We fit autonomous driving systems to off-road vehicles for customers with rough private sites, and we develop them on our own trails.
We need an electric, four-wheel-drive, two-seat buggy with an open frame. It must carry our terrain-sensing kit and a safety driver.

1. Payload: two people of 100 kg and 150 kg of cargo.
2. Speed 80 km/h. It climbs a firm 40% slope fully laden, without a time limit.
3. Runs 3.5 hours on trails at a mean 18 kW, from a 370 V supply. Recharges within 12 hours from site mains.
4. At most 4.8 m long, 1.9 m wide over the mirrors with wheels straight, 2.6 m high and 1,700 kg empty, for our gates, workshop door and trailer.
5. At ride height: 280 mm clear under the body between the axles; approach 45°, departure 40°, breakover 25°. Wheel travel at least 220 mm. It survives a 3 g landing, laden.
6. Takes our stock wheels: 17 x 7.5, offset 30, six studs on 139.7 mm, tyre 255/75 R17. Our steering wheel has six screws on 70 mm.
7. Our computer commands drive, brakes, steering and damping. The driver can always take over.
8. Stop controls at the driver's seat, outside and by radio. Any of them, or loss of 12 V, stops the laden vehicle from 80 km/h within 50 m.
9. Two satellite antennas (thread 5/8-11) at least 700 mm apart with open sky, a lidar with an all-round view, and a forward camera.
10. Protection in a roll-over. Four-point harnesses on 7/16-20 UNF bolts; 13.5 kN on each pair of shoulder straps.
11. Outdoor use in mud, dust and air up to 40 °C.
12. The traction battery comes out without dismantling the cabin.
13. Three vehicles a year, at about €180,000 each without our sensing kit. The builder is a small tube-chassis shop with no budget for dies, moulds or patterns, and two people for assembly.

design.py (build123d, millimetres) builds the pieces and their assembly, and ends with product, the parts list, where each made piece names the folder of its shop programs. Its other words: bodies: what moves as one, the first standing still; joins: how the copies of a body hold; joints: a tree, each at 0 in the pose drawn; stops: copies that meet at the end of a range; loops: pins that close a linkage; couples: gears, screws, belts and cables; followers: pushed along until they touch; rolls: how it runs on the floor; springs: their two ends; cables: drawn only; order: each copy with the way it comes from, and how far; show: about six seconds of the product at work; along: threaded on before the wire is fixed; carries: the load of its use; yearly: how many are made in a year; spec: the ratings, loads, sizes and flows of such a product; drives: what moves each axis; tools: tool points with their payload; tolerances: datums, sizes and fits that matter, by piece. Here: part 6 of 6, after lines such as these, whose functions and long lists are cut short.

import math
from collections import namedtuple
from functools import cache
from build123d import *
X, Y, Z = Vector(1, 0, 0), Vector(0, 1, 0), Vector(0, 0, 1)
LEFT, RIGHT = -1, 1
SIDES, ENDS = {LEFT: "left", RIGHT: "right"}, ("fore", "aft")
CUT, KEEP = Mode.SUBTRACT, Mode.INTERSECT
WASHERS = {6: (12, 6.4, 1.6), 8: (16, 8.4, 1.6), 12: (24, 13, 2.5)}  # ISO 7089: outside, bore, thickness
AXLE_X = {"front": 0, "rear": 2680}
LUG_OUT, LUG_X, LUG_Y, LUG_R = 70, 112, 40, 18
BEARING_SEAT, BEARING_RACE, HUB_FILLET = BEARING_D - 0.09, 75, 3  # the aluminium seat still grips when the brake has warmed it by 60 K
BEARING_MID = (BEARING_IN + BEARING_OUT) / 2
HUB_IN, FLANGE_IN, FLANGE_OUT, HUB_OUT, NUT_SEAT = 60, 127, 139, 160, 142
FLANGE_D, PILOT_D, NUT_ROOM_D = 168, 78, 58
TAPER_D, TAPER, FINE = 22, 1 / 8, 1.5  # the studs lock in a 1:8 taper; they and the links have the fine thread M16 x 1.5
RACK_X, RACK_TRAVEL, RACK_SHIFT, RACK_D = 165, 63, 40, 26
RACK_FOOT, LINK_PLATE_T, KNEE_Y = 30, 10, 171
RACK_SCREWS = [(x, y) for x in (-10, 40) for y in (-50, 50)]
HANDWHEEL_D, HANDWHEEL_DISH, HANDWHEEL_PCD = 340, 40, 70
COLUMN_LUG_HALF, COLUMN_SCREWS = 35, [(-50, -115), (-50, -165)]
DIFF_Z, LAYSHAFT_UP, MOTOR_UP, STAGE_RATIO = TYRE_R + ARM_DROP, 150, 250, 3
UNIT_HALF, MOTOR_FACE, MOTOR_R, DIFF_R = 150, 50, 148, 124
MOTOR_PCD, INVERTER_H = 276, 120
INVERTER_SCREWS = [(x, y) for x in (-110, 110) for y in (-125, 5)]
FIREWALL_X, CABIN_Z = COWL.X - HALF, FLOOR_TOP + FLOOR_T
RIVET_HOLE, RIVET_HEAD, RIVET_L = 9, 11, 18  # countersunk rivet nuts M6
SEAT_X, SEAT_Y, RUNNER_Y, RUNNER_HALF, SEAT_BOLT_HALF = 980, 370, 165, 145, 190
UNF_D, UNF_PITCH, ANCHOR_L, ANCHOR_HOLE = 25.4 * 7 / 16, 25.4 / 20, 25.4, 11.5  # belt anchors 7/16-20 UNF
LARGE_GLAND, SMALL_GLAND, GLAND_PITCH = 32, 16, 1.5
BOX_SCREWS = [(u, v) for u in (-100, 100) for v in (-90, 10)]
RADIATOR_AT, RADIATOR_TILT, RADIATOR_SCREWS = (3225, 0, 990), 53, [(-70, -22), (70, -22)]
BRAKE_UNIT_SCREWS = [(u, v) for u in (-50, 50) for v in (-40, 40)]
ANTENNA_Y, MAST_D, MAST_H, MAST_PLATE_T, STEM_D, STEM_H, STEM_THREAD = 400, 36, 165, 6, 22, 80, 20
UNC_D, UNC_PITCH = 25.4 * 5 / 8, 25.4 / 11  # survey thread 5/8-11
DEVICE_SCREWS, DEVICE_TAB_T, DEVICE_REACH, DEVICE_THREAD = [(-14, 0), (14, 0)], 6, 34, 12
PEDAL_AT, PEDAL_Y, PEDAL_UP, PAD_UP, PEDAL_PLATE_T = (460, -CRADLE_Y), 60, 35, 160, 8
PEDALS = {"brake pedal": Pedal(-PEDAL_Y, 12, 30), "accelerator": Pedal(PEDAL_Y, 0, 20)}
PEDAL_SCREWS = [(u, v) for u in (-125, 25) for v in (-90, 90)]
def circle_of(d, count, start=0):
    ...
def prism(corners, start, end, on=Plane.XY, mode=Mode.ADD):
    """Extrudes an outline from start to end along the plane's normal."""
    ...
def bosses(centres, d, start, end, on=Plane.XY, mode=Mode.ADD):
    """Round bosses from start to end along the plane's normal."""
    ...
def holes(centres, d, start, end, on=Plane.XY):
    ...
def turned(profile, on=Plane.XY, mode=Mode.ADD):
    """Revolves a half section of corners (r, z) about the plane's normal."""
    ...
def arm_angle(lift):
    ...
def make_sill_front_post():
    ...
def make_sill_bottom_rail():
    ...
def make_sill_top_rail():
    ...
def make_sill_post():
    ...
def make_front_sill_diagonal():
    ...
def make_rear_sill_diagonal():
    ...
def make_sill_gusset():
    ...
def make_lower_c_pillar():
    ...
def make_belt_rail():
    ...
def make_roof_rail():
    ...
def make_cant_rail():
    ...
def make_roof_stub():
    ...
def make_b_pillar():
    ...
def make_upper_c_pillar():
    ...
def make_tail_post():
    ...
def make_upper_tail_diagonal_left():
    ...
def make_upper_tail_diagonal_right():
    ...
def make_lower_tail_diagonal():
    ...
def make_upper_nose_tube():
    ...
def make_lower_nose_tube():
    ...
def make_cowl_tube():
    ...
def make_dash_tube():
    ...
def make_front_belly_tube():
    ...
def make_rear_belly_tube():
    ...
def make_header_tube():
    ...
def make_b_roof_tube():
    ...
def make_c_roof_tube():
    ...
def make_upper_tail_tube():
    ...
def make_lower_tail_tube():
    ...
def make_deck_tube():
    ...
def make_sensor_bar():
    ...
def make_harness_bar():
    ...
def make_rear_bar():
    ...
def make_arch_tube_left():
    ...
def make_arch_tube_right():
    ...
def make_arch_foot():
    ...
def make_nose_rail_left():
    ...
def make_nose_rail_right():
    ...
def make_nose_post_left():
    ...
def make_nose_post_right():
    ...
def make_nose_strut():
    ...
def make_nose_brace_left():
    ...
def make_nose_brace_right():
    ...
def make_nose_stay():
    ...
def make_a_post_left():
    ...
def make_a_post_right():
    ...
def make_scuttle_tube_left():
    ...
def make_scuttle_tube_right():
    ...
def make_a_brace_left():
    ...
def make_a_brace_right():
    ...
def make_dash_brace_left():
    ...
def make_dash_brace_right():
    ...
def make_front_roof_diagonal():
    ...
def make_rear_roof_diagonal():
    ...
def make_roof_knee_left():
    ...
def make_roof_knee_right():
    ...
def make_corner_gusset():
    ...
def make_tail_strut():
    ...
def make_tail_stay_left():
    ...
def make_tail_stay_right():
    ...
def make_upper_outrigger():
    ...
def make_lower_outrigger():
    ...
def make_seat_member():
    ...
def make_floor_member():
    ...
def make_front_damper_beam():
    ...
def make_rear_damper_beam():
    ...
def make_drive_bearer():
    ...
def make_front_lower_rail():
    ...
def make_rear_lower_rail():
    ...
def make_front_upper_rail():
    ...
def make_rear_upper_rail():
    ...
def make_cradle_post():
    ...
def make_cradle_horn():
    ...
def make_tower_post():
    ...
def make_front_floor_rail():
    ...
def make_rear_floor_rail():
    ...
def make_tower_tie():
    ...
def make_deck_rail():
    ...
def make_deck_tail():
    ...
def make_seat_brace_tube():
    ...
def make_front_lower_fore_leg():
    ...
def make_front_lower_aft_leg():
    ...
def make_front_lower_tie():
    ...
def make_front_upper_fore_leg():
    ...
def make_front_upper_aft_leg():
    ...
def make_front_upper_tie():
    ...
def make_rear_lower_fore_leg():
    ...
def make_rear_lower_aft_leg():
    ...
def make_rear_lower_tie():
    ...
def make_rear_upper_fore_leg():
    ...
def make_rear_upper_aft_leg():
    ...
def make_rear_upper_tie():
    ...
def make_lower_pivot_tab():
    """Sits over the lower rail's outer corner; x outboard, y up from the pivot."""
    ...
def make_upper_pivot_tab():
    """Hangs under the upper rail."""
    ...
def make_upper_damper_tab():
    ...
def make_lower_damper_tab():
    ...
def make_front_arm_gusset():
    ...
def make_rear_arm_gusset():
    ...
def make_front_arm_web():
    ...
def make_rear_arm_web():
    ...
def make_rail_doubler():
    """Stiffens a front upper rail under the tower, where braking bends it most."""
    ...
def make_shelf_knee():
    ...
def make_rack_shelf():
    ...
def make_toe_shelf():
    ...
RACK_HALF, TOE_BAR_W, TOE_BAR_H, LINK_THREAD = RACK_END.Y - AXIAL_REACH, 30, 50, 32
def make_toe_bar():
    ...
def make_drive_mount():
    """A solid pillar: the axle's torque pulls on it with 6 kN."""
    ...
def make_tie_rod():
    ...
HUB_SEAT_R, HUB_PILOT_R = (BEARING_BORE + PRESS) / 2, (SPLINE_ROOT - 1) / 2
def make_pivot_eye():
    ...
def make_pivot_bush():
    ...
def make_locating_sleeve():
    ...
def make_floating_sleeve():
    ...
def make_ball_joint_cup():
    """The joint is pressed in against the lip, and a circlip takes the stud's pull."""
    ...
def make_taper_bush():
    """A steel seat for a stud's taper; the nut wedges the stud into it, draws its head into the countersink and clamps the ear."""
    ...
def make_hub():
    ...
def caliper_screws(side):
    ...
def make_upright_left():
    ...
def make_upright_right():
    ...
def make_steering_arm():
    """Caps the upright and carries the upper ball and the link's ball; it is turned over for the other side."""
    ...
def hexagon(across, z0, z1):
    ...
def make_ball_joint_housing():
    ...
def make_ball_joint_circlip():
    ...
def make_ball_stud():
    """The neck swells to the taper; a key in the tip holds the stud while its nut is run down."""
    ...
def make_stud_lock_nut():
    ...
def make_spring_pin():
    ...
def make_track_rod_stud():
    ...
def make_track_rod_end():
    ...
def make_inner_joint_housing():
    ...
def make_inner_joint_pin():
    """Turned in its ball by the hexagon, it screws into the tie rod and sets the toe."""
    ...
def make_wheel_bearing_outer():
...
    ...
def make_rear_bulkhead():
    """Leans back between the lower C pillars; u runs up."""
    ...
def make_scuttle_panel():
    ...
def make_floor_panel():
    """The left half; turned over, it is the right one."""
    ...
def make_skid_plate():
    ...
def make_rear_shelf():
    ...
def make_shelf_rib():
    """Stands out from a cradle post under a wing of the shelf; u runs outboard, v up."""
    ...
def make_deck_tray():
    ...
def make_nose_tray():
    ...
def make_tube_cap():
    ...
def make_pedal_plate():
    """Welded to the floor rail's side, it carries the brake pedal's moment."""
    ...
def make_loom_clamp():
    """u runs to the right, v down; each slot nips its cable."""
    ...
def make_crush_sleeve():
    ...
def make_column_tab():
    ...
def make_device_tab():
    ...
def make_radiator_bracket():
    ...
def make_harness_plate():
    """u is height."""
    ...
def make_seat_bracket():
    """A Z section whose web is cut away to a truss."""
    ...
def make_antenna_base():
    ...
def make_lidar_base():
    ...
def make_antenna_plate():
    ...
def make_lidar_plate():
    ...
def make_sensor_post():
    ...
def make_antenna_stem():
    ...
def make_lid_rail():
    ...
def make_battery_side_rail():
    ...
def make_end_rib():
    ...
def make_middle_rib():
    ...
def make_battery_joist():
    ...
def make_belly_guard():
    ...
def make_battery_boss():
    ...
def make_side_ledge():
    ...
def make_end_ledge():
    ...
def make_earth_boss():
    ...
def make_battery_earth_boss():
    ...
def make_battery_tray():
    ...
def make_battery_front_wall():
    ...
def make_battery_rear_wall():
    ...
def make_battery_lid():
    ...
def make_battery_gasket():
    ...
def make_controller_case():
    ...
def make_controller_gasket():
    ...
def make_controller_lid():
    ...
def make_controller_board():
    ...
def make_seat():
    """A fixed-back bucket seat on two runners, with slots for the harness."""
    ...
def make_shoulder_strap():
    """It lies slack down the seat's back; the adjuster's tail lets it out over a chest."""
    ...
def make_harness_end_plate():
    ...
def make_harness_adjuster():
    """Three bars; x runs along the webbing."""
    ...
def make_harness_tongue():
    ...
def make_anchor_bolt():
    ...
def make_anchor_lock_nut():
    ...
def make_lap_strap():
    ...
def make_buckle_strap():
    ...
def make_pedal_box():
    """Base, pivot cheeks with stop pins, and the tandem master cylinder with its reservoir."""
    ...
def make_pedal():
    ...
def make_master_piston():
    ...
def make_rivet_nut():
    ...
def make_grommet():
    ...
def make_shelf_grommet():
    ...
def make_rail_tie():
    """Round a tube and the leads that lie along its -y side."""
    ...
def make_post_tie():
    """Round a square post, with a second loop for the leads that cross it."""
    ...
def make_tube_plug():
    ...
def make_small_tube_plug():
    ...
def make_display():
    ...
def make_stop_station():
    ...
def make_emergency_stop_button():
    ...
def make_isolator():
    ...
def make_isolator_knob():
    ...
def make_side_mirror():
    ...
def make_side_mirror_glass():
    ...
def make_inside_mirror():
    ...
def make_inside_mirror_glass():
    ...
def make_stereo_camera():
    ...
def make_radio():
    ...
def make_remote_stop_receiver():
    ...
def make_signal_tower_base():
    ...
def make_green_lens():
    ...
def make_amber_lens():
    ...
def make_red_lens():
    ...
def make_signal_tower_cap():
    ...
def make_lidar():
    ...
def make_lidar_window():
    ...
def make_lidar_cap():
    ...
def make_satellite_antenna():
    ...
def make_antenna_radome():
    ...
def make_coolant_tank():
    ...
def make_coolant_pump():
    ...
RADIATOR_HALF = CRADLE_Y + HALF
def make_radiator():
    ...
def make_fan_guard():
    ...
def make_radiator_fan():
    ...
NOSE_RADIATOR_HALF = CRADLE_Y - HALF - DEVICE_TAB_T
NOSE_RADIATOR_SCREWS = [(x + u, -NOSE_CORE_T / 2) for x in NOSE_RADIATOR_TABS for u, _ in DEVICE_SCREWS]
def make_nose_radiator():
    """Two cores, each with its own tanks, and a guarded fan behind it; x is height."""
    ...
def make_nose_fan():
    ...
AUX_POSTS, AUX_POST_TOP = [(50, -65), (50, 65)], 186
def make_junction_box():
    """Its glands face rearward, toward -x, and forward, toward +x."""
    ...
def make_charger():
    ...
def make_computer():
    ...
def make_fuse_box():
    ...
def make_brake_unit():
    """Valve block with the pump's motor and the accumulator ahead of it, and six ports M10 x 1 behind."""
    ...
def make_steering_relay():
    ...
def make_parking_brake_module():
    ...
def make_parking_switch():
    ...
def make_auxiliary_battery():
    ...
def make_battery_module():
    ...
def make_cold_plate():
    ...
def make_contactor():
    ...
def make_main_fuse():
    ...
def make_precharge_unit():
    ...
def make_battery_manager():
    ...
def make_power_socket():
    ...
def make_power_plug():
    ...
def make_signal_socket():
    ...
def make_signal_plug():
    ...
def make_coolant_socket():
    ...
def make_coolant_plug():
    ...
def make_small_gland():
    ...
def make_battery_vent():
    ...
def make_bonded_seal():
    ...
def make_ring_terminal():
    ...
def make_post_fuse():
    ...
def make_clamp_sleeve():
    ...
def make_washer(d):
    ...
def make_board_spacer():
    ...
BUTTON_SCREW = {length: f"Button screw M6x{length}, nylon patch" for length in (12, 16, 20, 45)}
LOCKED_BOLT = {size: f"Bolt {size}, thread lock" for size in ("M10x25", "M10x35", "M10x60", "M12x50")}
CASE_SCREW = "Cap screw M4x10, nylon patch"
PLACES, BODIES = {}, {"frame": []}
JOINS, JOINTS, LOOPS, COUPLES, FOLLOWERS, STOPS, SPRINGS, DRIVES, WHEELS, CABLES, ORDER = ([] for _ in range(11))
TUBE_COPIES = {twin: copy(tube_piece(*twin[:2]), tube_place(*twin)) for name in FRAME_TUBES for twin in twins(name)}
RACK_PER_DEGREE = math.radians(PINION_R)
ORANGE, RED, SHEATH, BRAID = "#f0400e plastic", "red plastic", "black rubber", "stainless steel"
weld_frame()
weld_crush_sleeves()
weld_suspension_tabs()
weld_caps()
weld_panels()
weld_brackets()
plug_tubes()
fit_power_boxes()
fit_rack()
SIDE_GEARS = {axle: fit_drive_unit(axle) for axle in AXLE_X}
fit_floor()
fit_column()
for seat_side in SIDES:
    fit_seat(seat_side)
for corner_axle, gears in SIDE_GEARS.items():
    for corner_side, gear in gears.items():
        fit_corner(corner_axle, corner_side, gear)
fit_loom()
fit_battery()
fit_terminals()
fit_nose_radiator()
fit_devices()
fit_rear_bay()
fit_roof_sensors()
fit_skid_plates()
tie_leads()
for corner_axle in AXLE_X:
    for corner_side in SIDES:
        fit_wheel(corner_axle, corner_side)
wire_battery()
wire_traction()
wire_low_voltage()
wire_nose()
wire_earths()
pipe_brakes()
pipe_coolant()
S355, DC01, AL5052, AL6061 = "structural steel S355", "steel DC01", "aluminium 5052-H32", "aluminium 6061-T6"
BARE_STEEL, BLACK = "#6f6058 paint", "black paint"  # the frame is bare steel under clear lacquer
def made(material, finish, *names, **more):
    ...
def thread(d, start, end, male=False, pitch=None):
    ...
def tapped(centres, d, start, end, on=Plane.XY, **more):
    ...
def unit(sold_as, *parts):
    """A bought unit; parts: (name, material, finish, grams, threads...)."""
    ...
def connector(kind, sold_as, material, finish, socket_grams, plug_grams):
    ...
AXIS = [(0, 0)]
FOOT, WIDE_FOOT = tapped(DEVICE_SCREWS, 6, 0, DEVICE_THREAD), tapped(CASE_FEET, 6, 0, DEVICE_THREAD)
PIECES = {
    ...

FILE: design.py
    **unit("all-metal flanged lock nut DIN 6927 M16 x 1.5, class 10", ("Stud lock nut", "steel", "zinc steel", 45, thread(16, Z * 0, Z * 16, pitch=FINE))),

    **unit("vented brake disc 280 x 22, 6 x 139.7", ("Brake disc", "cast iron", "blackened steel", 5600)),
    **unit("hydraulic brake caliper with four 38 mm pistons and pads, 2180 N m at 100 bar",
           ("Brake caliper", "aluminium", "#a82a22 paint", 2600, *tapped(caliper_screws(LEFT), 12, LUG_OUT, LUG_OUT + 28))),
    **unit("hydraulic brake caliper with four 25 mm pistons and pads, 940 N m at 100 bar, and self-locking electric parking brake 12 V 15 A",
           ("Parking caliper", "aluminium", "#a82a22 paint", 3200, *tapped(caliper_screws(LEFT), 12, LUG_OUT, LUG_OUT + 28))),
    **unit("cast alloy wheel 17 x 7.5, offset 30, 6 x 139.7, with valve", ("Wheel", "aluminium", "#141416 paint", 11500), ("Tyre valve", "brass", BLACK, 15)),
    **unit("all-terrain tyre 255/75 R17", ("Tyre", "rubber NR", "black rubber", 19000)),
    **unit("half-shaft with slip spline, two fixed constant-velocity joints for 47 degrees and boots, 3500 N m",
           ("Outer CV joint", "steel", "blackened steel", 2600, thread(24, Z * (NUT_SEAT - 6), Z * (NUT_SEAT + 34), True, 1.5)), ("Inner CV joint", "steel", "blackened steel", 1600),
           ("CV cage", "steel", "steel", 250), ("Shaft circlip", "spring steel", "blackened steel", 2), ("Half-shaft", "steel", "blackened steel", 2700), ("CV boot", "rubber CR", "black rubber", 110)),
    **unit("coil-over damper 2.5 inch with 12 V solenoid valve, travel sensor, end stops and spring 63 N/mm, 345 free",
           ("Front damper body", "steel", "dark grey paint", 3000), ("Rear damper body", "steel", "dark grey paint", 3000), ("Front damper rod", "steel", "chrome", 1700),
           ("Rear damper rod", "steel", "chrome", 1700), ("Spring adjuster", "aluminium", "aluminium", 800), ("Coil spring", "spring steel", "#1668b8 paint", 2800),
           ("Bump stop", "rubber NR", "black rubber", 45)),
    **unit("clip-on bump stop packer 50 x 3 for a 22 mm rod", ("Bump stop packer", "PA6", "white plastic", 4)),
    **unit("two-stage helical reducer 9:1 with limited-slip differential, torque bias 2:1",
           ("Reducer case", "aluminium", "aluminium", 11000, *tapped([(u, v - MOTOR_UP) for u, v in circle_of(MOTOR_PCD, 6)], 8, MOTOR_FACE, MOTOR_FACE + 15)),
           ("Reducer cover", "aluminium", "aluminium", 4000), ("Input pinion", "steel", "steel", 800), ("Layshaft", "steel", "steel", 4200), ("Differential", "steel", "steel", 13000),
           ("Side gear", "steel", "steel", 1500), ("Reducer ball bearing", "bearing steel", "steel", 190), ("Reducer taper bearing", "bearing steel", "steel", 520)),
    **unit("liquid-cooled permanent-magnet traction motor 370 V 130 kW, 220 N m rated, 500 N m peak, with resolver",
           ("Motor housing", "aluminium", "aluminium", 9500, *tapped(INVERTER_SCREWS, 8, MOTOR_R + 6, MOTOR_R - 10, Plane.XZ)), ("Motor stator", "steel", "copper", 21000),
           ("Motor rotor", "steel", "steel", 18000), ("Motor bearing", "bearing steel", "steel", 290), ("Motor resolver", "steel", "steel", 200)),
    **unit("liquid-cooled traction inverter 400 V 450 A, CAN", ("Inverter", "aluminium", "#cfc8bb paint", 8500)),
    **unit("steering rack and pinion, 126 mm stroke, with two bellows and their clips",
           ("Rack housing", "aluminium", BLACK, 1300, *tapped(RACK_SCREWS, 10, -RACK_FOOT, 18 - RACK_FOOT)), ("Rack pinion", "steel", "steel", 200),
           ("Rack bar", "steel", "chrome", 1250, *[thread(16, Y * side * RACK_HALF, Y * side * (RACK_HALF - LINK_THREAD), pitch=FINE) for side in SIDES]),
           *[(f"Rack boot {name}", "rubber CR", "black rubber", 55) for name in SIDES.values()]),
    **unit("collapsible steering shaft with two universal joints and pinch clamps",
           ("Steering yoke", "steel", "blackened steel", 190, *tapped([PINCH], 8, -1, -13, Plane.XZ)), ("Steering cross", "steel", "steel", 60), ("Steering shaft", "steel", "blackened steel", 1300)),
    **unit("electric power steering column: 12 V 500 W motor, worm gearbox 18:1, 80 N m, torque sensor and angle encoder",
           ("Column housing", "aluminium", "dark grey paint", 5200, *tapped(COLUMN_SCREWS, 8, -COLUMN_LUG_HALF, COLUMN_LUG_HALF, Plane.XZ)),
           ("Column shaft", "steel", "zinc steel", 1500, *tapped(circle_of(HANDWHEEL_PCD, 6), 6, 0, -14))),
    **unit("dished steering wheel 340, six screws on 70", ("Steering wheel", "PA6", "black plastic", 700), ("Steering spokes", "aluminium", "aluminium", 250)),
    **made(S355, BARE_STEEL, "Device tab", "Column tab", "Radiator bracket", "Harness plate", "Seat brace tube", "Antenna base", "Lidar base", "Battery boss", "Crush sleeve",
           "Tube cap", "Pedal plate", "Earth boss", "Shelf rib"),
    **made("acetal (POM)", "black plastic", "Loom clamp"),
    **made(DC01, BLACK, "Rear shelf", "Nose tray", "Rear bulkhead", "Scuttle panel", "Firewall", "Footwell side", "Wheel well"),
    **made(AL5052, BLACK, "Floor panel", "Skid plate", "Deck tray", "Battery tray", "Battery lid", "Battery front wall", "Battery rear wall", "Controller lid"),
    **made(AL6061, BLACK, "Lid rail", "Side ledge", "End ledge", "Battery earth boss", "Battery side rail", "End rib", "Middle rib", "Battery joist", "Belly guard", "Sensor post", "Controller case"),
    **made(S355, "#7d8791 paint", "Seat bracket"),
    **made(AL6061, "aluminium", "Antenna plate", "Lidar plate", "Antenna stem"),
    **made("foam", "black rubber", "Battery gasket", "Controller gasket"),  # closed-cell EPDM
    **made("FR4", "green", "Controller board"),
    **unit("fixed-back bucket seat on runners, four M8",
           ("Seat", "PA6-GF30", "#1d1f1e plastic", 11000, *tapped([(u * RUNNER_HALF, v * RUNNER_Y) for u in (-1, 1) for v in (-1, 1)], 8, 0, 20))),
    **unit("four-point harness 48 mm with steel bolt-on ends, adjusters, tongues and rotary buckle",
           ("Shoulder strap", "fabric", "#1660c8 plastic", 90), ("Lap strap", "fabric", "#1660c8 plastic", 90), ("Buckle strap", "fabric", "#1660c8 plastic", 410),
           ("Harness end plate", "steel", "zinc steel", 40), ("Harness adjuster", "steel", "blackened steel", 35), ("Harness tongue", "steel", "chrome", 50)),
    **unit("flanged seat belt bolt 7/16-20 UNF x 1 inch, grade 8", ("Anchor bolt", "steel", "zinc steel", 36, thread(UNF_D, Z * -3, Z * -ANCHOR_L, True, UNF_PITCH))),
    **unit("all-metal flanged lock nut 7/16-20 UNF, grade G", ("Anchor lock nut", "steel", "zinc steel", 14, thread(UNF_D, Z * 0, Z * 11, pitch=UNF_PITCH))),
    **unit("floor-mounted pedal box with return springs, tandem master cylinder 22.2 x 30, two brake travel sensors and two accelerator sensors",
           ("Pedal box", "aluminium", BLACK, 2600, *tapped(PEDAL_SCREWS, 6, -PEDAL_UP, DEVICE_THREAD - PEDAL_UP)), ("Pedal", "steel", "aluminium", 420), ("Master piston", "steel", "steel", 130)),
    **unit("countersunk steel rivet nut M6 for walls of 1.5 to 4.5", ("Rivet nut", "steel", "zinc steel", 4.5, *tapped(AXIS, 6, -7, -RIVET_L))),
    **unit("open grommet for an 80 mm hole in 1.5 mm sheet", ("Grommet", "rubber EPDM", "black rubber", 20)),
    **unit("open grommet for an 80 mm hole in 3 mm sheet", ("Shelf grommet", "rubber EPDM", "black rubber", 22)),
    **unit("weatherproof cable tie 7.6 x 200", ("Rail tie", "PA6", "black plastic", 2.5)),
    **unit("weatherproof double-loop cable tie 7.6 x 300", ("Post tie", "PA6", "black plastic", 3)),
    **unit("ribbed tube plug for tube 45 x 2.5", ("Tube plug", "HDPE", "black plastic", 12)),
    **unit("ribbed tube plug for tube 32 x 2", ("Small tube plug", "HDPE", "black plastic", 6)),
    **unit("driver's display 8 inch, 12 V 8 W, CAN", ("Display", "aluminium", BLACK, 800, *FOOT)),
    **unit("emergency stop station 68 x 76, 40 mm head, 2 NC, 10 A", ("Stop station", "PC", "yellow plastic", 130, *FOOT), ("Emergency stop button", "PA6", "red plastic", 30)),
    **unit("rotary isolator switch 12 V 300 A", ("Isolator", "PA6-GF30", "black plastic", 300, *FOOT), ("Isolator knob", "PA6", "red plastic", 50)),
    **unit("side mirror 205 x 95 with arm", ("Side mirror", "PA6-GF30", "black plastic", 400, *FOOT), ("Side mirror glass", "glass", "chrome", 75)),
    **unit("inside mirror 250 x 75 with arm", ("Inside mirror", "PA6-GF30", "black plastic", 300, *FOOT), ("Inside mirror glass", "glass", "chrome", 75)),
    **unit("stereo terrain camera 12 V 6 W, Ethernet", ("Stereo camera", "aluminium", BLACK, 900, *FOOT)),
    **unit("telemetry radio 12 V 5 W with whip aerial", ("Radio", "aluminium", "dark grey paint", 600, *FOOT)),
    **unit("remote stop receiver 12 V 3 W with two aerials", ("Remote stop receiver", "aluminium", BLACK, 350, *FOOT)),
    **unit("LED signal tower 50 mm, three tiers, 12 V 3 W", ("Signal tower base", "PC", "black plastic", 90, *FOOT),
           ("Green lens", "PC", "#12b060 plastic", 45), ("Amber lens", "PC", "#f5b020 plastic", 45), ("Red lens", "PC", "#e02a1e plastic", 45), ("Signal tower cap", "PC", "black plastic", 10)),
    **unit("64-beam lidar 12 V 20 W, Ethernet", ("Lidar", "aluminium", "aluminium", 300, *FOOT), ("Lidar window", "PC", "black plastic", 120), ("Lidar cap", "aluminium", "aluminium", 110)),
    **unit("satellite survey antenna 160 mm, thread 5/8-11",
           ("Satellite antenna", "aluminium", "dark grey paint", 330, thread(UNC_D, Z * 0, Z * (STEM_THREAD + 2), pitch=UNC_PITCH)), ("Antenna radome", "ASA", "white plastic", 120)),
    **unit("coolant tank 0.7 l with cap", ("Coolant tank", "PP", "#d9cdb8 plastic", 800, *FOOT)),
    **unit("coolant pump 12 V 80 W", ("Coolant pump", "aluminium", "aluminium", 1100, *FOOT)),
    **unit("radiator 415 x 230 with two guarded fans 12 V 60 W",
           ("Radiator", "aluminium", BLACK, 3200, *[t for s in (-1, 1) for t in tapped(RADIATOR_SCREWS, 6, s * RADIATOR_HALF, s * (RADIATOR_HALF - DEVICE_THREAD), Plane.XZ)]),
           ("Fan guard", "PA6-GF30", "grey plastic", 500), ("Radiator fan", "PA6-GF30", "black plastic", 550)),
    **unit("two-circuit radiator 313 x 560 with two guarded fans 12 V 60 W",
           ("Nose radiator", "aluminium", BLACK, 5800, *[t for s in (-1, 1) for t in tapped(NOSE_RADIATOR_SCREWS, 6, s * NOSE_RADIATOR_HALF, s * (NOSE_RADIATOR_HALF - DEVICE_THREAD), Plane.XZ)]),
           ("Nose fan", "PA6-GF30", "black plastic", 550)),
    **unit("two-circuit electro-hydraulic brake unit 12 V 30 A, 100 bar, CAN, with pump, accumulator, pressure sensors, pedal push-through, rear pressure limiter and a valve that applies when unpowered",
           ("Brake unit", "aluminium", "aluminium", 5500, *tapped(BRAKE_UNIT_SCREWS, 6, 0, DEVICE_THREAD))),
    **unit("electric parking brake module 12 V, two reversing bridges 20 A with current cut-off, CAN, switch and stop inputs", ("Parking brake module", "PA6-GF30", "black plastic", 300, *WIDE_FOOT)),
    **unit("sealed rocker switch 12 V 5 A, on-off-on, in its housing", ("Parking switch", "PA6-GF30", "black plastic", 70, *FOOT)),
    **unit("sealed power relay 12 V 100 A, normally open, with coil diode", ("Steering relay", "PA6-GF30", "black plastic", 180, *FOOT)),
    **unit("sealed high-voltage junction box 450 V 800 A with fuses, service plug and insulation monitor", ("Junction box", "aluminium", BLACK, 11000, *tapped(BOX_SCREWS, 6, 0, DEVICE_THREAD))),
    **unit("liquid-cooled on-board charger 6.6 kW with converter to 12 V 120 A, CAN and mains plug interlock", ("Charger", "aluminium", "dark grey paint", 10000, *tapped(BOX_SCREWS, 6, 0, DEVICE_THREAD))),
    **unit("sealed perception computer 12 V 120 W with satellite receiver and inertial unit", ("Computer", "aluminium", "dark grey paint", 4200, *WIDE_FOOT)),
    **unit("fuse and relay box 12 V 150 A with keyed plugs", ("Fuse box", "PA6-GF30", "black plastic", 700, *WIDE_FOOT)),
    **unit("AGM battery 12 V 40 Ah in its holder", ("Auxiliary battery", "PP", "black plastic", 13000, *WIDE_FOOT, *tapped(AUX_POSTS, 6, AUX_POST_TOP, AUX_POST_TOP - DEVICE_THREAD))),
    **unit("battery post fuse 58 V 150 A with holder and boot", ("Post fuse", "copper", "red plastic", 70)),
    **unit("tinned cable lug 16 mm2, M6", ("Ring terminal", "copper", "nickel", 5)),
    **unit("lithium-ion battery module 37 V 190 Ah, 7030 Wh, with cell monitor, protection and thermistors", ("Battery module", "aluminium", "aluminium", 32000)),
    **unit("liquid cold plate 1320 x 500 on its insulating pad", ("Cold plate", "aluminium", "aluminium", 6000)),
    **unit("sealed contactor 900 V 500 A, coil 12 V", ("Contactor", "PA6-GF30", "black plastic", 450, *FOOT)),
    **unit("traction fuse 500 V 700 A in its holder", ("Main fuse", "PA6-GF30", "white plastic", 450, *FOOT)),
    **unit("precharge relay with resistor 50 ohm 100 W", ("Precharge unit", "aluminium", "aluminium", 250, *FOOT)),
    **unit("battery management unit for 100 cells, 12 V, CAN, with current sensor", ("Battery manager", "aluminium", BLACK, 1100, *FOOT)),
    **connector("Power", "touch-proof keyed high-voltage connector 1000 V 400 A for 95 mm2, with interlock", "PA6-GF30", ORANGE, 70, 150),
    **connector("Signal", "keyed circular connector, 14 poles, 5 A", "brass", "nickel", 25, 45),
    **connector("Coolant", "dry-break coolant coupling for 12 mm hose", "aluminium", "aluminium", 55, 90),
    **unit("nickel-plated cable gland M16 x 1.5 with O-ring, for 5 to 9 mm", ("Small gland", "brass", "nickel", 22, thread(SMALL_GLAND, Z * 0, Z * -6, True, GLAND_PITCH))),
    **unit("pressure-relief vent M32 x 1.5 with membrane and O-ring", ("Battery vent", "aluminium", "aluminium", 35, thread(LARGE_GLAND, Z * 0, Z * -8, True, GLAND_PITCH))),
    **unit("bonded seal M6, 6.7 x 11 x 1, nitrile, 400 bar", ("Bonded seal", "steel", "zinc steel", 0.4)),
    **unit("spacer sleeve 10 x 6.4 x 25", ("Clamp sleeve", "steel", "zinc steel", 9)),
    **unit("spacer sleeve 6 x 3.2 x 6", ("Board spacer", "aluminium", "aluminium", 0.3)),
    **{f"Bolt {size}": {"bought": f"ISO4017 {size}"} for size in ("M8x20", "M8x70", "M12x75", "M12x110")},  # M8: class 8.8; M12, for the pivots and damper eyes: class 10.9
    **{name: {"bought": f"ISO4017 {size}"} for size, name in LOCKED_BOLT.items()},
    **{f"Cap screw {size}": {"bought": f"ISO4762 {size}"} for size in ("M3x12", "M8x25", "M12x40")},  # fitted with thread lock
    **{name: {"bought": f"ISO7380 M6x{length}"} for length, name in BUTTON_SCREW.items()},
    CASE_SCREW: {"bought": "ISO4762 M4x10"},
    **{f"Lock nut {size}": {"bought": f"ISO7040 {size}"} for size in ("M8", "M12")},  # full height, class 8 and class 10
    **{f"Washer M{d}": {"bought": f"ISO7089 M{d}"} for d in WASHERS},
    "Jam nut M16": {"bought": "ISO4035 M16x1.5"},
}


# Fasteners: across the head or flats, and height
HEXAGON = {8: (13, 5.3), 10: (16, 6.4), 12: (18, 7.5)}
SOCKET_HEAD = {3: (5.5, 2.5), 4: (7, 3), 8: (13, 6), 12: (18, 10)}  # head and key
LOCK_NUT = {8: (13, 6.8, 9.2), 12: (18, 10.8, 14.4)}


def make_bolt(d, length):
    with BuildPart() as part:
        hexagon(HEXAGON[d][0], 0, HEXAGON[d][1])
        bosses(AXIS, d, -length, 0)
    return part.part


def make_cap_screw(d, length):
    head, key = SOCKET_HEAD[d]
    with BuildPart() as part:
        turned(stepped(-length, (d / 2, 0), (head / 2, d)))
        prism(circle_of(key / math.cos(math.pi / 6), 6), 0.45 * d, d, mode=CUT)
    return part.part


def make_button_screw(d, length):
    with BuildPart() as part:
        turned([(0, -length), (d / 2, -length), (d / 2, 0), (0.875 * d, 0), (0.875 * d, 0.1 * d), (0.65 * d, 0.38 * d), (0.4 * d, 0.55 * d), (0, 0.55 * d)])
        prism(circle_of(0.77 * d, 6), 0.2 * d, d, mode=CUT)
    return part.part


def make_lock_nut(d):
    across, metal, height = LOCK_NUT[d]
    with BuildPart() as part:
        hexagon(across, 0, metal)
        bosses(AXIS, across - 2, metal, height)
        holes(AXIS, d, 0, height)
    return part.part


def make_jam_nut(d):
    with BuildPart() as part:
        hexagon(1.5 * d, 0, d / 2)
        holes(AXIS, d, 0, d / 2)
    return part.part


def placed(piece, shape):
    return [place * shape for place in PLACES[piece]]


if __name__ == "__main__":
    assembly = Compound(children=[
        *placed("Sill front post", make_sill_front_post()),  # Sill front post
        *placed("Sill bottom rail", make_sill_bottom_rail()),  # Sill bottom rail
        *placed("Sill top rail", make_sill_top_rail()),  # Sill top rail
        *placed("Sill post", make_sill_post()),  # Sill post
        *placed("Front sill diagonal", make_front_sill_diagonal()),  # Front sill diagonal
        *placed("Rear sill diagonal", make_rear_sill_diagonal()),  # Rear sill diagonal
        *placed("Sill gusset", make_sill_gusset()),  # Sill gusset
        *placed("Lower C pillar", make_lower_c_pillar()),  # Lower C pillar
        *placed("Belt rail", make_belt_rail()),  # Belt rail
        *placed("Roof rail", make_roof_rail()),  # Roof rail
        *placed("Cant rail", make_cant_rail()),  # Cant rail
        *placed("Roof stub", make_roof_stub()),  # Roof stub
        *placed("B pillar", make_b_pillar()),  # B pillar
        *placed("Upper C pillar", make_upper_c_pillar()),  # Upper C pillar
        *placed("Tail post", make_tail_post()),  # Tail post
        *placed("Upper tail diagonal left", make_upper_tail_diagonal_left()),  # Upper tail diagonal left
        *placed("Upper tail diagonal right", make_upper_tail_diagonal_right()),  # Upper tail diagonal right
        *placed("Lower tail diagonal", make_lower_tail_diagonal()),  # Lower tail diagonal
        *placed("Upper nose tube", make_upper_nose_tube()),  # Upper nose tube
        *placed("Lower nose tube", make_lower_nose_tube()),  # Lower nose tube
        *placed("Cowl tube", make_cowl_tube()),  # Cowl tube
        *placed("Dash tube", make_dash_tube()),  # Dash tube
        *placed("Front belly tube", make_front_belly_tube()),  # Front belly tube
        *placed("Rear belly tube", make_rear_belly_tube()),  # Rear belly tube
        *placed("Header tube", make_header_tube()),  # Header tube
        *placed("B roof tube", make_b_roof_tube()),  # B roof tube
        *placed("C roof tube", make_c_roof_tube()),  # C roof tube
        *placed("Upper tail tube", make_upper_tail_tube()),  # Upper tail tube
        *placed("Lower tail tube", make_lower_tail_tube()),  # Lower tail tube
        *placed("Deck tube", make_deck_tube()),  # Deck tube
        *placed("Sensor bar", make_sensor_bar()),  # Sensor bar
        *placed("Harness bar", make_harness_bar()),  # Harness bar
        *placed("Rear bar", make_rear_bar()),  # Rear bar
        *placed("Arch tube left", make_arch_tube_left()),  # Arch tube left
        *placed("Arch tube right", make_arch_tube_right()),  # Arch tube right
        *placed("Arch foot", make_arch_foot()),  # Arch foot
        *placed("Nose rail left", make_nose_rail_left()),  # Nose rail left
        *placed("Nose rail right", make_nose_rail_right()),  # Nose rail right
        *placed("Nose post left", make_nose_post_left()),  # Nose post left
        *placed("Nose post right", make_nose_post_right()),  # Nose post right
        *placed("Nose strut", make_nose_strut()),  # Nose strut
        *placed("Nose brace left", make_nose_brace_left()),  # Nose brace left
        *placed("Nose brace right", make_nose_brace_right()),  # Nose brace right
        *placed("Nose stay", make_nose_stay()),  # Nose stay
        *placed("A post left", make_a_post_left()),  # A post left
        *placed("A post right", make_a_post_right()),  # A post right
        *placed("Scuttle tube left", make_scuttle_tube_left()),  # Scuttle tube left
        *placed("Scuttle tube right", make_scuttle_tube_right()),  # Scuttle tube right
        *placed("A brace left", make_a_brace_left()),  # A brace left
        *placed("A brace right", make_a_brace_right()),  # A brace right
        *placed("Dash brace left", make_dash_brace_left()),  # Dash brace left
        *placed("Dash brace right", make_dash_brace_right()),  # Dash brace right
        *placed("Front roof diagonal", make_front_roof_diagonal()),  # Front roof diagonal
        *placed("Rear roof diagonal", make_rear_roof_diagonal()),  # Rear roof diagonal
        *placed("Roof knee left", make_roof_knee_left()),  # Roof knee left
        *placed("Roof knee right", make_roof_knee_right()),  # Roof knee right
        *placed("Corner gusset", make_corner_gusset()),  # Corner gusset
        *placed("Tail strut", make_tail_strut()),  # Tail strut
        *placed("Tail stay left", make_tail_stay_left()),  # Tail stay left
        *placed("Tail stay right", make_tail_stay_right()),  # Tail stay right
        *placed("Upper outrigger", make_upper_outrigger()),  # Upper outrigger
        *placed("Lower outrigger", make_lower_outrigger()),  # Lower outrigger
        *placed("Seat member", make_seat_member()),  # Seat member
        *placed("Floor member", make_floor_member()),  # Floor member
        *placed("Front damper beam", make_front_damper_beam()),  # Front damper beam
        *placed("Rear damper beam", make_rear_damper_beam()),  # Rear damper beam
        *placed("Drive bearer", make_drive_bearer()),  # Drive bearer
        *placed("Front lower rail", make_front_lower_rail()),  # Front lower rail
        *placed("Rear lower rail", make_rear_lower_rail()),  # Rear lower rail
        *placed("Front upper rail", make_front_upper_rail()),  # Front upper rail
        *placed("Rear upper rail", make_rear_upper_rail()),  # Rear upper rail
        *placed("Cradle post", make_cradle_post()),  # Cradle post
        *placed("Cradle horn", make_cradle_horn()),  # Cradle horn
        *placed("Tower post", make_tower_post()),  # Tower post
        *placed("Front floor rail", make_front_floor_rail()),  # Front floor rail
        *placed("Rear floor rail", make_rear_floor_rail()),  # Rear floor rail
        *placed("Tower tie", make_tower_tie()),  # Tower tie
        *placed("Deck rail", make_deck_rail()),  # Deck rail
        *placed("Deck tail", make_deck_tail()),  # Deck tail
        *placed("Crush sleeve", make_crush_sleeve()),  # Crush sleeve
        *placed("Lower pivot tab", make_lower_pivot_tab()),  # Lower pivot tab
        *placed("Upper pivot tab", make_upper_pivot_tab()),  # Upper pivot tab
        *placed("Upper damper tab", make_upper_damper_tab()),  # Upper damper tab
        *placed("Rack shelf", make_rack_shelf()),  # Rack shelf
        *placed("Shelf knee", make_shelf_knee()),  # Shelf knee
        *placed("Toe shelf", make_toe_shelf()),  # Toe shelf
        *placed("Rail doubler", make_rail_doubler()),  # Rail doubler
        *placed("Toe bar", make_toe_bar()),  # Toe bar
        *placed("Tube cap", make_tube_cap()),  # Tube cap
        *placed("Scuttle panel", make_scuttle_panel()),  # Scuttle panel
        *placed("Firewall", make_firewall()),  # Firewall
        *placed("Footwell side", make_footwell_side()),  # Footwell side
        *placed("Wheel well", make_wheel_well()),  # Wheel well
        *placed("Device tab", make_device_tab()),  # Device tab
        *placed("Column tab", make_column_tab()),  # Column tab
        *placed("Radiator bracket", make_radiator_bracket()),  # Radiator bracket
        *placed("Harness plate", make_harness_plate()),  # Harness plate
        *placed("Seat brace tube", make_seat_brace_tube()),  # Seat brace tube
        *placed("Antenna base", make_antenna_base()),  # Antenna base
        *placed("Battery boss", make_battery_boss()),  # Battery boss
        *placed("Pedal plate", make_pedal_plate()),  # Pedal plate
        *placed("Lidar base", make_lidar_base()),  # Lidar base
        *placed("Rear shelf", make_rear_shelf()),  # Rear shelf
        *placed("Shelf rib", make_shelf_rib()),  # Shelf rib
        *placed("Earth boss", make_earth_boss()),  # Earth boss
        *placed("Rear bulkhead", make_rear_bulkhead()),  # Rear bulkhead
        *placed("Tube plug", make_tube_plug()),  # Tube plug
        *placed("Rivet nut", make_rivet_nut()),  # Rivet nut
        *placed("Small tube plug", make_small_tube_plug()),  # Small tube plug
        *placed("Auxiliary battery", make_auxiliary_battery()),  # Auxiliary battery
        *placed("Junction box", make_junction_box()),  # Junction box
        *placed("Charger", make_charger()),  # Charger
        *placed("Button screw M6x12, nylon patch", make_button_screw(6, 12)),  # Button screw M6x12, nylon patch
        *placed("Rack housing", make_rack_housing()),  # Rack housing
        *placed("Rack bar", make_rack_bar()),  # Rack bar
        *placed("Rack pinion", make_rack_pinion()),  # Rack pinion
        *placed("Rack boot left", make_rack_boot_left()),  # Rack boot left
        *placed("Rack boot right", make_rack_boot_right()),  # Rack boot right
        *placed("Bolt M10x25, thread lock", make_bolt(10, 25)),  # Bolt M10x25, thread lock
        *placed("Differential", make_differential()),  # Differential
        *placed("Layshaft", make_layshaft()),  # Layshaft
        *placed("Input pinion", make_input_pinion()),  # Input pinion
        *placed("Side gear", make_side_gear()),  # Side gear
        *placed("Reducer ball bearing", make_reducer_ball_bearing()),  # Reducer ball bearing
        *placed("Reducer taper bearing", make_reducer_taper_bearing()),  # Reducer taper bearing
        *placed("Reducer case", make_reducer_case()),  # Reducer case
        *placed("Reducer cover", make_reducer_cover()),  # Reducer cover
        *placed("Motor stator", make_motor_stator()),  # Motor stator
        *placed("Motor rotor", make_motor_rotor()),  # Motor rotor
        *placed("Motor housing", make_motor_housing()),  # Motor housing
        *placed("Motor resolver", make_motor_resolver()),  # Motor resolver
        *placed("Motor bearing", make_motor_bearing()),  # Motor bearing
        *placed("Cap screw M8x25", make_cap_screw(8, 25)),  # Cap screw M8x25
        *placed("Inverter", make_inverter()),  # Inverter
        *placed("Drive mount", make_drive_mount()),  # Drive mount
        *placed("Bolt M10x35, thread lock", make_bolt(10, 35)),  # Bolt M10x35, thread lock
        *placed("Bolt M10x60, thread lock", make_bolt(10, 60)),  # Bolt M10x60, thread lock
        *placed("Grommet", make_grommet()),  # Grommet
        *placed("Shelf grommet", make_shelf_grommet()),  # Shelf grommet
        *placed("Rail tie", make_rail_tie()),  # Rail tie
        *placed("Post tie", make_post_tie()),  # Post tie
        *placed("Floor panel", make_floor_panel()),  # Floor panel
        *placed("Button screw M6x20, nylon patch", make_button_screw(6, 20)),  # Button screw M6x20, nylon patch
        *placed("Pedal box", make_pedal_box()),  # Pedal box
        *placed("Pedal", make_pedal()),  # Pedal
        *placed("Master piston", make_master_piston()),  # Master piston
        *placed("Column housing", make_column_housing()),  # Column housing
        *placed("Column shaft", make_column_shaft()),  # Column shaft
        *placed("Steering yoke", make_steering_yoke()),  # Steering yoke
        *placed("Steering cross", make_steering_cross()),  # Steering cross
        *placed("Steering shaft", make_steering_shaft()),  # Steering shaft
        *placed("Steering wheel", make_steering_wheel()),  # Steering wheel
        *placed("Steering spokes", make_steering_spokes()),  # Steering spokes
        *placed("Button screw M6x16, nylon patch", make_button_screw(6, 16)),  # Button screw M6x16, nylon patch
        *placed("Seat", make_seat()),  # Seat
        *placed("Seat bracket", make_seat_bracket()),  # Seat bracket
        *placed("Bolt M8x20", make_bolt(8, 20)),  # Bolt M8x20
        *placed("Bolt M8x70", make_bolt(8, 70)),  # Bolt M8x70
        *placed("Lock nut M8", make_lock_nut(8)),  # Lock nut M8
        *placed("Lap strap", make_lap_strap()),  # Lap strap
        *placed("Shoulder strap", make_shoulder_strap()),  # Shoulder strap
        *placed("Buckle strap", make_buckle_strap()),  # Buckle strap
        *placed("Harness end plate", make_harness_end_plate()),  # Harness end plate
        *placed("Harness adjuster", make_harness_adjuster()),  # Harness adjuster
        *placed("Harness tongue", make_harness_tongue()),  # Harness tongue
        *placed("Anchor bolt", make_anchor_bolt()),  # Anchor bolt
        *placed("Anchor lock nut", make_anchor_lock_nut()),  # Anchor lock nut
        *placed("Upright left", make_upright_left()),  # Upright left
        *placed("Wheel bearing outer", make_wheel_bearing_outer()),  # Wheel bearing outer
        *placed("Wheel bearing inner", make_wheel_bearing_inner()),  # Wheel bearing inner
        *placed("Bearing circlip", make_bearing_circlip()),  # Bearing circlip
        *placed("Hub", make_hub()),  # Hub
        *placed("Wheel stud", make_wheel_stud()),  # Wheel stud
        *placed("Steering arm", make_steering_arm()),  # Steering arm
        *placed("Spring pin", make_spring_pin()),  # Spring pin
        *placed("Cap screw M12x40", make_cap_screw(12, 40)),  # Cap screw M12x40
        *placed("Brake disc", make_brake_disc()),  # Brake disc
        *placed("Brake caliper", make_brake_caliper()),  # Brake caliper
        *placed("Ball joint cup", make_ball_joint_cup()),  # Ball joint cup
        *placed("Front upper fore leg", make_front_upper_fore_leg()),  # Front upper fore leg
        *placed("Front upper aft leg", make_front_upper_aft_leg()),  # Front upper aft leg
        *placed("Front upper tie", make_front_upper_tie()),  # Front upper tie
        *placed("Pivot eye", make_pivot_eye()),  # Pivot eye
        *placed("Pivot bush", make_pivot_bush()),  # Pivot bush
        *placed("Locating sleeve", make_locating_sleeve()),  # Locating sleeve
        *placed("Floating sleeve", make_floating_sleeve()),  # Floating sleeve
        *placed("Ball joint housing", make_ball_joint_housing()),  # Ball joint housing
        *placed("Ball stud", make_ball_stud()),  # Ball stud
        *placed("Ball joint circlip", make_ball_joint_circlip()),  # Ball joint circlip
        *placed("Stud lock nut", make_stud_lock_nut()),  # Stud lock nut
        *placed("Taper bush", make_taper_bush()),  # Taper bush
        *placed("Inner CV joint", make_inner_cv_joint()),  # Inner CV joint
        *placed("Shaft circlip", make_shaft_circlip()),  # Shaft circlip
        *placed("Outer CV joint", make_outer_cv_joint()),  # Outer CV joint
        *placed("CV cage", make_cv_cage()),  # CV cage
        *placed("Half-shaft", make_half_shaft()),  # Half-shaft
        *placed("CV boot", make_cv_boot()),  # CV boot
        *placed("Axle nut", make_axle_nut()),  # Axle nut
        *placed("Front lower fore leg", make_front_lower_fore_leg()),  # Front lower fore leg
        *placed("Front lower aft leg", make_front_lower_aft_leg()),  # Front lower aft leg
        *placed("Front lower tie", make_front_lower_tie()),  # Front lower tie
        *placed("Front arm gusset", make_front_arm_gusset()),  # Front arm gusset
        *placed("Front arm web", make_front_arm_web()),  # Front arm web
        *placed("Lower damper tab", make_lower_damper_tab()),  # Lower damper tab
        *placed("Inner joint housing", make_inner_joint_housing()),  # Inner joint housing
        *placed("Inner joint pin", make_inner_joint_pin()),  # Inner joint pin
        *placed("Jam nut M16", make_jam_nut(16)),  # Jam nut M16
        *placed("Tie rod", make_tie_rod()),  # Tie rod
        *placed("Track rod end", make_track_rod_end()),  # Track rod end
        *placed("Track rod stud", make_track_rod_stud()),  # Track rod stud
        *placed("Front damper body", make_front_damper_body()),  # Front damper body
        *placed("Front damper rod", make_front_damper_rod()),  # Front damper rod
        *placed("Coil spring", make_coil_spring()),  # Coil spring
        *placed("Bump stop", make_bump_stop()),  # Bump stop
        *placed("Bump stop packer", make_bump_stop_packer()),  # Bump stop packer
        *placed("Spring adjuster", make_spring_adjuster()),  # Spring adjuster
        *placed("Bolt M12x75", make_bolt(12, 75)),  # Bolt M12x75
        *placed("Lock nut M12", make_lock_nut(12)),  # Lock nut M12
        *placed("Bolt M12x110", make_bolt(12, 110)),  # Bolt M12x110
        *placed("Upright right", make_upright_right()),  # Upright right
        *placed("Parking caliper", make_parking_caliper()),  # Parking caliper
        *placed("Rear upper fore leg", make_rear_upper_fore_leg()),  # Rear upper fore leg
        *placed("Rear upper aft leg", make_rear_upper_aft_leg()),  # Rear upper aft leg
        *placed("Rear upper tie", make_rear_upper_tie()),  # Rear upper tie
        *placed("Rear lower fore leg", make_rear_lower_fore_leg()),  # Rear lower fore leg
        *placed("Rear lower aft leg", make_rear_lower_aft_leg()),  # Rear lower aft leg
        *placed("Rear lower tie", make_rear_lower_tie()),  # Rear lower tie
        *placed("Rear arm gusset", make_rear_arm_gusset()),  # Rear arm gusset
        *placed("Rear arm web", make_rear_arm_web()),  # Rear arm web
        *placed("Rear damper body", make_rear_damper_body()),  # Rear damper body
        *placed("Rear damper rod", make_rear_damper_rod()),  # Rear damper rod
        *placed("Battery tray", make_battery_tray()),  # Battery tray
        *placed("End rib", make_end_rib()),  # End rib
        *placed("Middle rib", make_middle_rib()),  # Middle rib
        *placed("Battery front wall", make_battery_front_wall()),  # Battery front wall
        *placed("Battery rear wall", make_battery_rear_wall()),  # Battery rear wall
        *placed("Lid rail", make_lid_rail()),  # Lid rail
        *placed("Side ledge", make_side_ledge()),  # Side ledge
        *placed("Battery side rail", make_battery_side_rail()),  # Battery side rail
        *placed("End ledge", make_end_ledge()),  # End ledge
        *placed("Battery earth boss", make_battery_earth_boss()),  # Battery earth boss
        *placed("Contactor", make_contactor()),  # Contactor
        *placed("Main fuse", make_main_fuse()),  # Main fuse
        *placed("Precharge unit", make_precharge_unit()),  # Precharge unit
        *placed("Battery manager", make_battery_manager()),  # Battery manager
        *placed("Bonded seal", make_bonded_seal()),  # Bonded seal
        *placed("Power socket", make_power_socket()),  # Power socket
        *placed("Power plug", make_power_plug()),  # Power plug
        *placed("Signal socket", make_signal_socket()),  # Signal socket
        *placed("Signal plug", make_signal_plug()),  # Signal plug
        *placed("Coolant socket", make_coolant_socket()),  # Coolant socket

        *placed("Coolant plug", make_coolant_plug()),  # Coolant plug
        *placed("Battery joist", make_battery_joist()),  # Battery joist
        *placed("Belly guard", make_belly_guard()),  # Belly guard
        *placed("Small gland", make_small_gland()),  # Small gland
        *placed("Battery vent", make_battery_vent()),  # Battery vent
        *placed("Cold plate", make_cold_plate()),  # Cold plate
        *placed("Battery module", make_battery_module()),  # Battery module
        *placed("Battery gasket", make_battery_gasket()),  # Battery gasket
        *placed("Battery lid", make_battery_lid()),  # Battery lid
        *placed("Ring terminal", make_ring_terminal()),  # Ring terminal
        *placed("Bolt M12x50, thread lock", make_bolt(12, 50)),  # Bolt M12x50, thread lock
        *placed("Post fuse", make_post_fuse()),  # Post fuse
        *placed("Loom clamp", make_loom_clamp()),  # Loom clamp
        *placed("Clamp sleeve", make_clamp_sleeve()),  # Clamp sleeve
        *placed("Washer M6", make_washer(6)),  # Washer M6
        *placed("Washer M8", make_washer(8)),  # Washer M8
        *placed("Washer M12", make_washer(12)),  # Washer M12
        *placed("Button screw M6x45, nylon patch", make_button_screw(6, 45)),  # Button screw M6x45, nylon patch
        *placed("Display", make_display()),  # Display
        *placed("Stop station", make_stop_station()),  # Stop station
        *placed("Emergency stop button", make_emergency_stop_button()),  # Emergency stop button
        *placed("Isolator", make_isolator()),  # Isolator
        *placed("Isolator knob", make_isolator_knob()),  # Isolator knob
        *placed("Side mirror", make_side_mirror()),  # Side mirror
        *placed("Side mirror glass", make_side_mirror_glass()),  # Side mirror glass
        *placed("Stereo camera", make_stereo_camera()),  # Stereo camera
        *placed("Inside mirror", make_inside_mirror()),  # Inside mirror
        *placed("Inside mirror glass", make_inside_mirror_glass()),  # Inside mirror glass
        *placed("Radio", make_radio()),  # Radio
        *placed("Remote stop receiver", make_remote_stop_receiver()),  # Remote stop receiver
        *placed("Signal tower base", make_signal_tower_base()),  # Signal tower base
        *placed("Green lens", make_green_lens()),  # Green lens
        *placed("Amber lens", make_amber_lens()),  # Amber lens
        *placed("Red lens", make_red_lens()),  # Red lens
        *placed("Signal tower cap", make_signal_tower_cap()),  # Signal tower cap
        *placed("Coolant tank", make_coolant_tank()),  # Coolant tank
        *placed("Coolant pump", make_coolant_pump()),  # Coolant pump
        *placed("Deck tray", make_deck_tray()),  # Deck tray
        *placed("Controller case", make_controller_case()),  # Controller case
        *placed("Fuse box", make_fuse_box()),  # Fuse box
        *placed("Nose tray", make_nose_tray()),  # Nose tray
        *placed("Brake unit", make_brake_unit()),  # Brake unit
        *placed("Steering relay", make_steering_relay()),  # Steering relay
        *placed("Parking brake module", make_parking_brake_module()),  # Parking brake module
        *placed("Parking switch", make_parking_switch()),  # Parking switch
        *placed("Computer", make_computer()),  # Computer
        *placed("Board spacer", make_board_spacer()),  # Board spacer
        *placed("Controller board", make_controller_board()),  # Controller board
        *placed("Cap screw M3x12", make_cap_screw(3, 12)),  # Cap screw M3x12
        *placed("Controller gasket", make_controller_gasket()),  # Controller gasket
        *placed("Controller lid", make_controller_lid()),  # Controller lid
        *placed("Cap screw M4x10, nylon patch", make_cap_screw(4, 10)),  # Cap screw M4x10, nylon patch
        *placed("Radiator fan", make_radiator_fan()),  # Radiator fan
        *placed("Nose radiator", make_nose_radiator()),  # Nose radiator
        *placed("Nose fan", make_nose_fan()),  # Nose fan
        *placed("Radiator", make_radiator()),  # Radiator
        *placed("Fan guard", make_fan_guard()),  # Fan guard
        *placed("Sensor post", make_sensor_post()),  # Sensor post
        *placed("Antenna plate", make_antenna_plate()),  # Antenna plate
        *placed("Antenna stem", make_antenna_stem()),  # Antenna stem
        *placed("Satellite antenna", make_satellite_antenna()),  # Satellite antenna
        *placed("Antenna radome", make_antenna_radome()),  # Antenna radome
        *placed("Lidar plate", make_lidar_plate()),  # Lidar plate
        *placed("Lidar", make_lidar()),  # Lidar
        *placed("Lidar window", make_lidar_window()),  # Lidar window
        *placed("Lidar cap", make_lidar_cap()),  # Lidar cap
        *placed("Skid plate", make_skid_plate()),  # Skid plate
        *placed("Wheel", make_wheel()),  # Wheel
        *placed("Tyre valve", make_tyre_valve()),  # Tyre valve
        *placed("Tyre", make_tyre()),  # Tyre
        *placed("Wheel nut", make_wheel_nut()),  # Wheel nut
    ])


def driving(distance, steering, lifts):
    corners = [(axle, side) for axle in AXLE_X for side in SIDES]
    arms = {f"{axle} {SIDES[side]} lower arm": round(arm_angle(lift), 1) for (axle, side), lift in zip(corners, lifts)}
    return {"roll": distance, "steering": steering, **arms}


STRAIGHT = round(-RACK_SHIFT / RACK_PER_DEGREE)
SEATED, CARGO = 100, 150  # kg

product = {
    "name": "Autonomous electric off-road buggy",
    "yearly": 3,
    "pieces": PIECES,
    "bodies": BODIES,
    "joins": JOINS,
    "joints": JOINTS,
    "loops": LOOPS,
    "couples": COUPLES,
    "followers": FOLLOWERS,
    "stops": STOPS,
    "springs": SPRINGS,
    "drives": DRIVES,
    "rolls": {"along": [-1, 0, 0], "wheels": [each for each in WHEELS if each[0] != "front right wheel"]},
    "tools": [{"on": "Floor panel-1", "at": [1600, -5, CABIN_Z], "payload_kg": 2 * SEATED + CARGO}],
    "carries": [{"on": ["Seat-1", "Seat-2"], "newtons": 2 * SEATED * 10}, {"on": ["Floor panel-1", "Floor panel-2"], "newtons": CARGO * 10}],
    # 370 V, 700 A for ten seconds: ten modules in series, with the service link in their middle > fuse > two contactors with precharge > plugs > junction box (95 mm2) > both inverters (50 mm2) and the charger.
    # 12 V, 120 A: the charger's converter and the AGM battery with its 150 A post fuse > main isolator > rear fuse box > nose fuse box (100 A, 25 mm2); the computer has an isolator of its own.
    # 5 V, 0.1 A: the controller's regulator. All four leads of the controller end in the rear fuse box; two leads along the left sill carry CAN, stop loop, pedal and damper signals to the nose's box.
    # CAN: the two boxes join controller, computer, battery manager, charger (with its mains plug interlock), both inverters, steering, brake unit, parking module and display.
    # Traction motors: three phases (50 mm2) and a resolver lead from each inverter; a lead from the nearer box brings it 12 V and CAN. Pumps, fans, display and pedal sensors: one lead each.
    # Steering motor with its encoder: 12 V 45 A through the steering relay; return and CAN in a second lead from the nose's box.
    # Four damper valves (1.5 A) with their travel sensors, both signal towers, each contactor and the precharge relay: outputs and inputs of the controller.
    # Stop loop: both stop buttons, the remote stop receiver and the high-voltage interlocks lie in series ahead of the coils of the contactors, the steering relay and the brake unit's apply valve.
    # When it opens, or 12 V fails, traction and steering lose their supply and the accumulator applies all four brakes; the parking module reads the loop and clamps at standstill.
    # Service brakes: the brake unit (30 A) boosts the pedal's two circuits, or builds their pressure on the computer's command. Either brake pedal sensor cancels torque and autonomy.
    # Parking brakes: a reversing bridge of the parking module (15 A) and a lead for each rear caliper, worked by the dash switch or by CAN.
    # Lidar, camera, antennas and radio: one lead each from the computer. Earth: a strap of 16 mm2 to the frame from each inverter, junction box, charger, the battery's case and the 12 V minus.
    # The contactors' coil leads pass through the battery manager. Hidden ties, hose clips and the lugs inside terminal boots are left off
    "cables": CABLES,
    "order": ORDER,  # cables and hoses are laid before the lids and loom clamps go on
    "show": [
        {"move": driving(700, STRAIGHT, (130, 10, 0, 0)) | {"accelerator": PEDALS["accelerator"].swing}, "seconds": 1.5},
        {"move": driving(1500, STRAIGHT, (0, 130, 0, 0)), "seconds": 1, "steady": True},
        {"move": driving(2300, -450, (0, 10, 130, 0)), "seconds": 1, "steady": True},
        {"move": driving(3100, -600, (0, 15, 0, 130)) | {"accelerator": 0}, "seconds": 1, "steady": True},
        {"move": driving(3600, -600, (0, 15, 0, 0)) | {"brake pedal": PEDALS["brake pedal"].swing}, "seconds": 1.5},
    ],
    "tolerances": {
        "Hub": {"datums": [[FLANGE_D / 2 - 30, 0, FLANGE_OUT], [HUB_SEAT_R, 0, BEARING_MID]], "features": [{"at": [HUB_SEAT_R, 0, BEARING_MID], "size": "js6", "ra": 0.8}]},
        **{f"Upright {name}": {"features": [{"at": [BEARING_SEAT / 2, 0, BEARING_MID], "size": [-0.025, 0], "ra": 1.6}]} for name in SIDES.values()},
    },
    "spec": {
        "grams": 1_350_000,
        "size": [4350, None, 2340],
        "volts": 370, "watts": 18_000, "run_hours": 3.5, "use": "vehicle, outdoor",  # mean draw on a trail
        "mates": [["Hub-1", "PCD 139.7"], ["Column shaft-1", "PCD 70"]],
    },
}
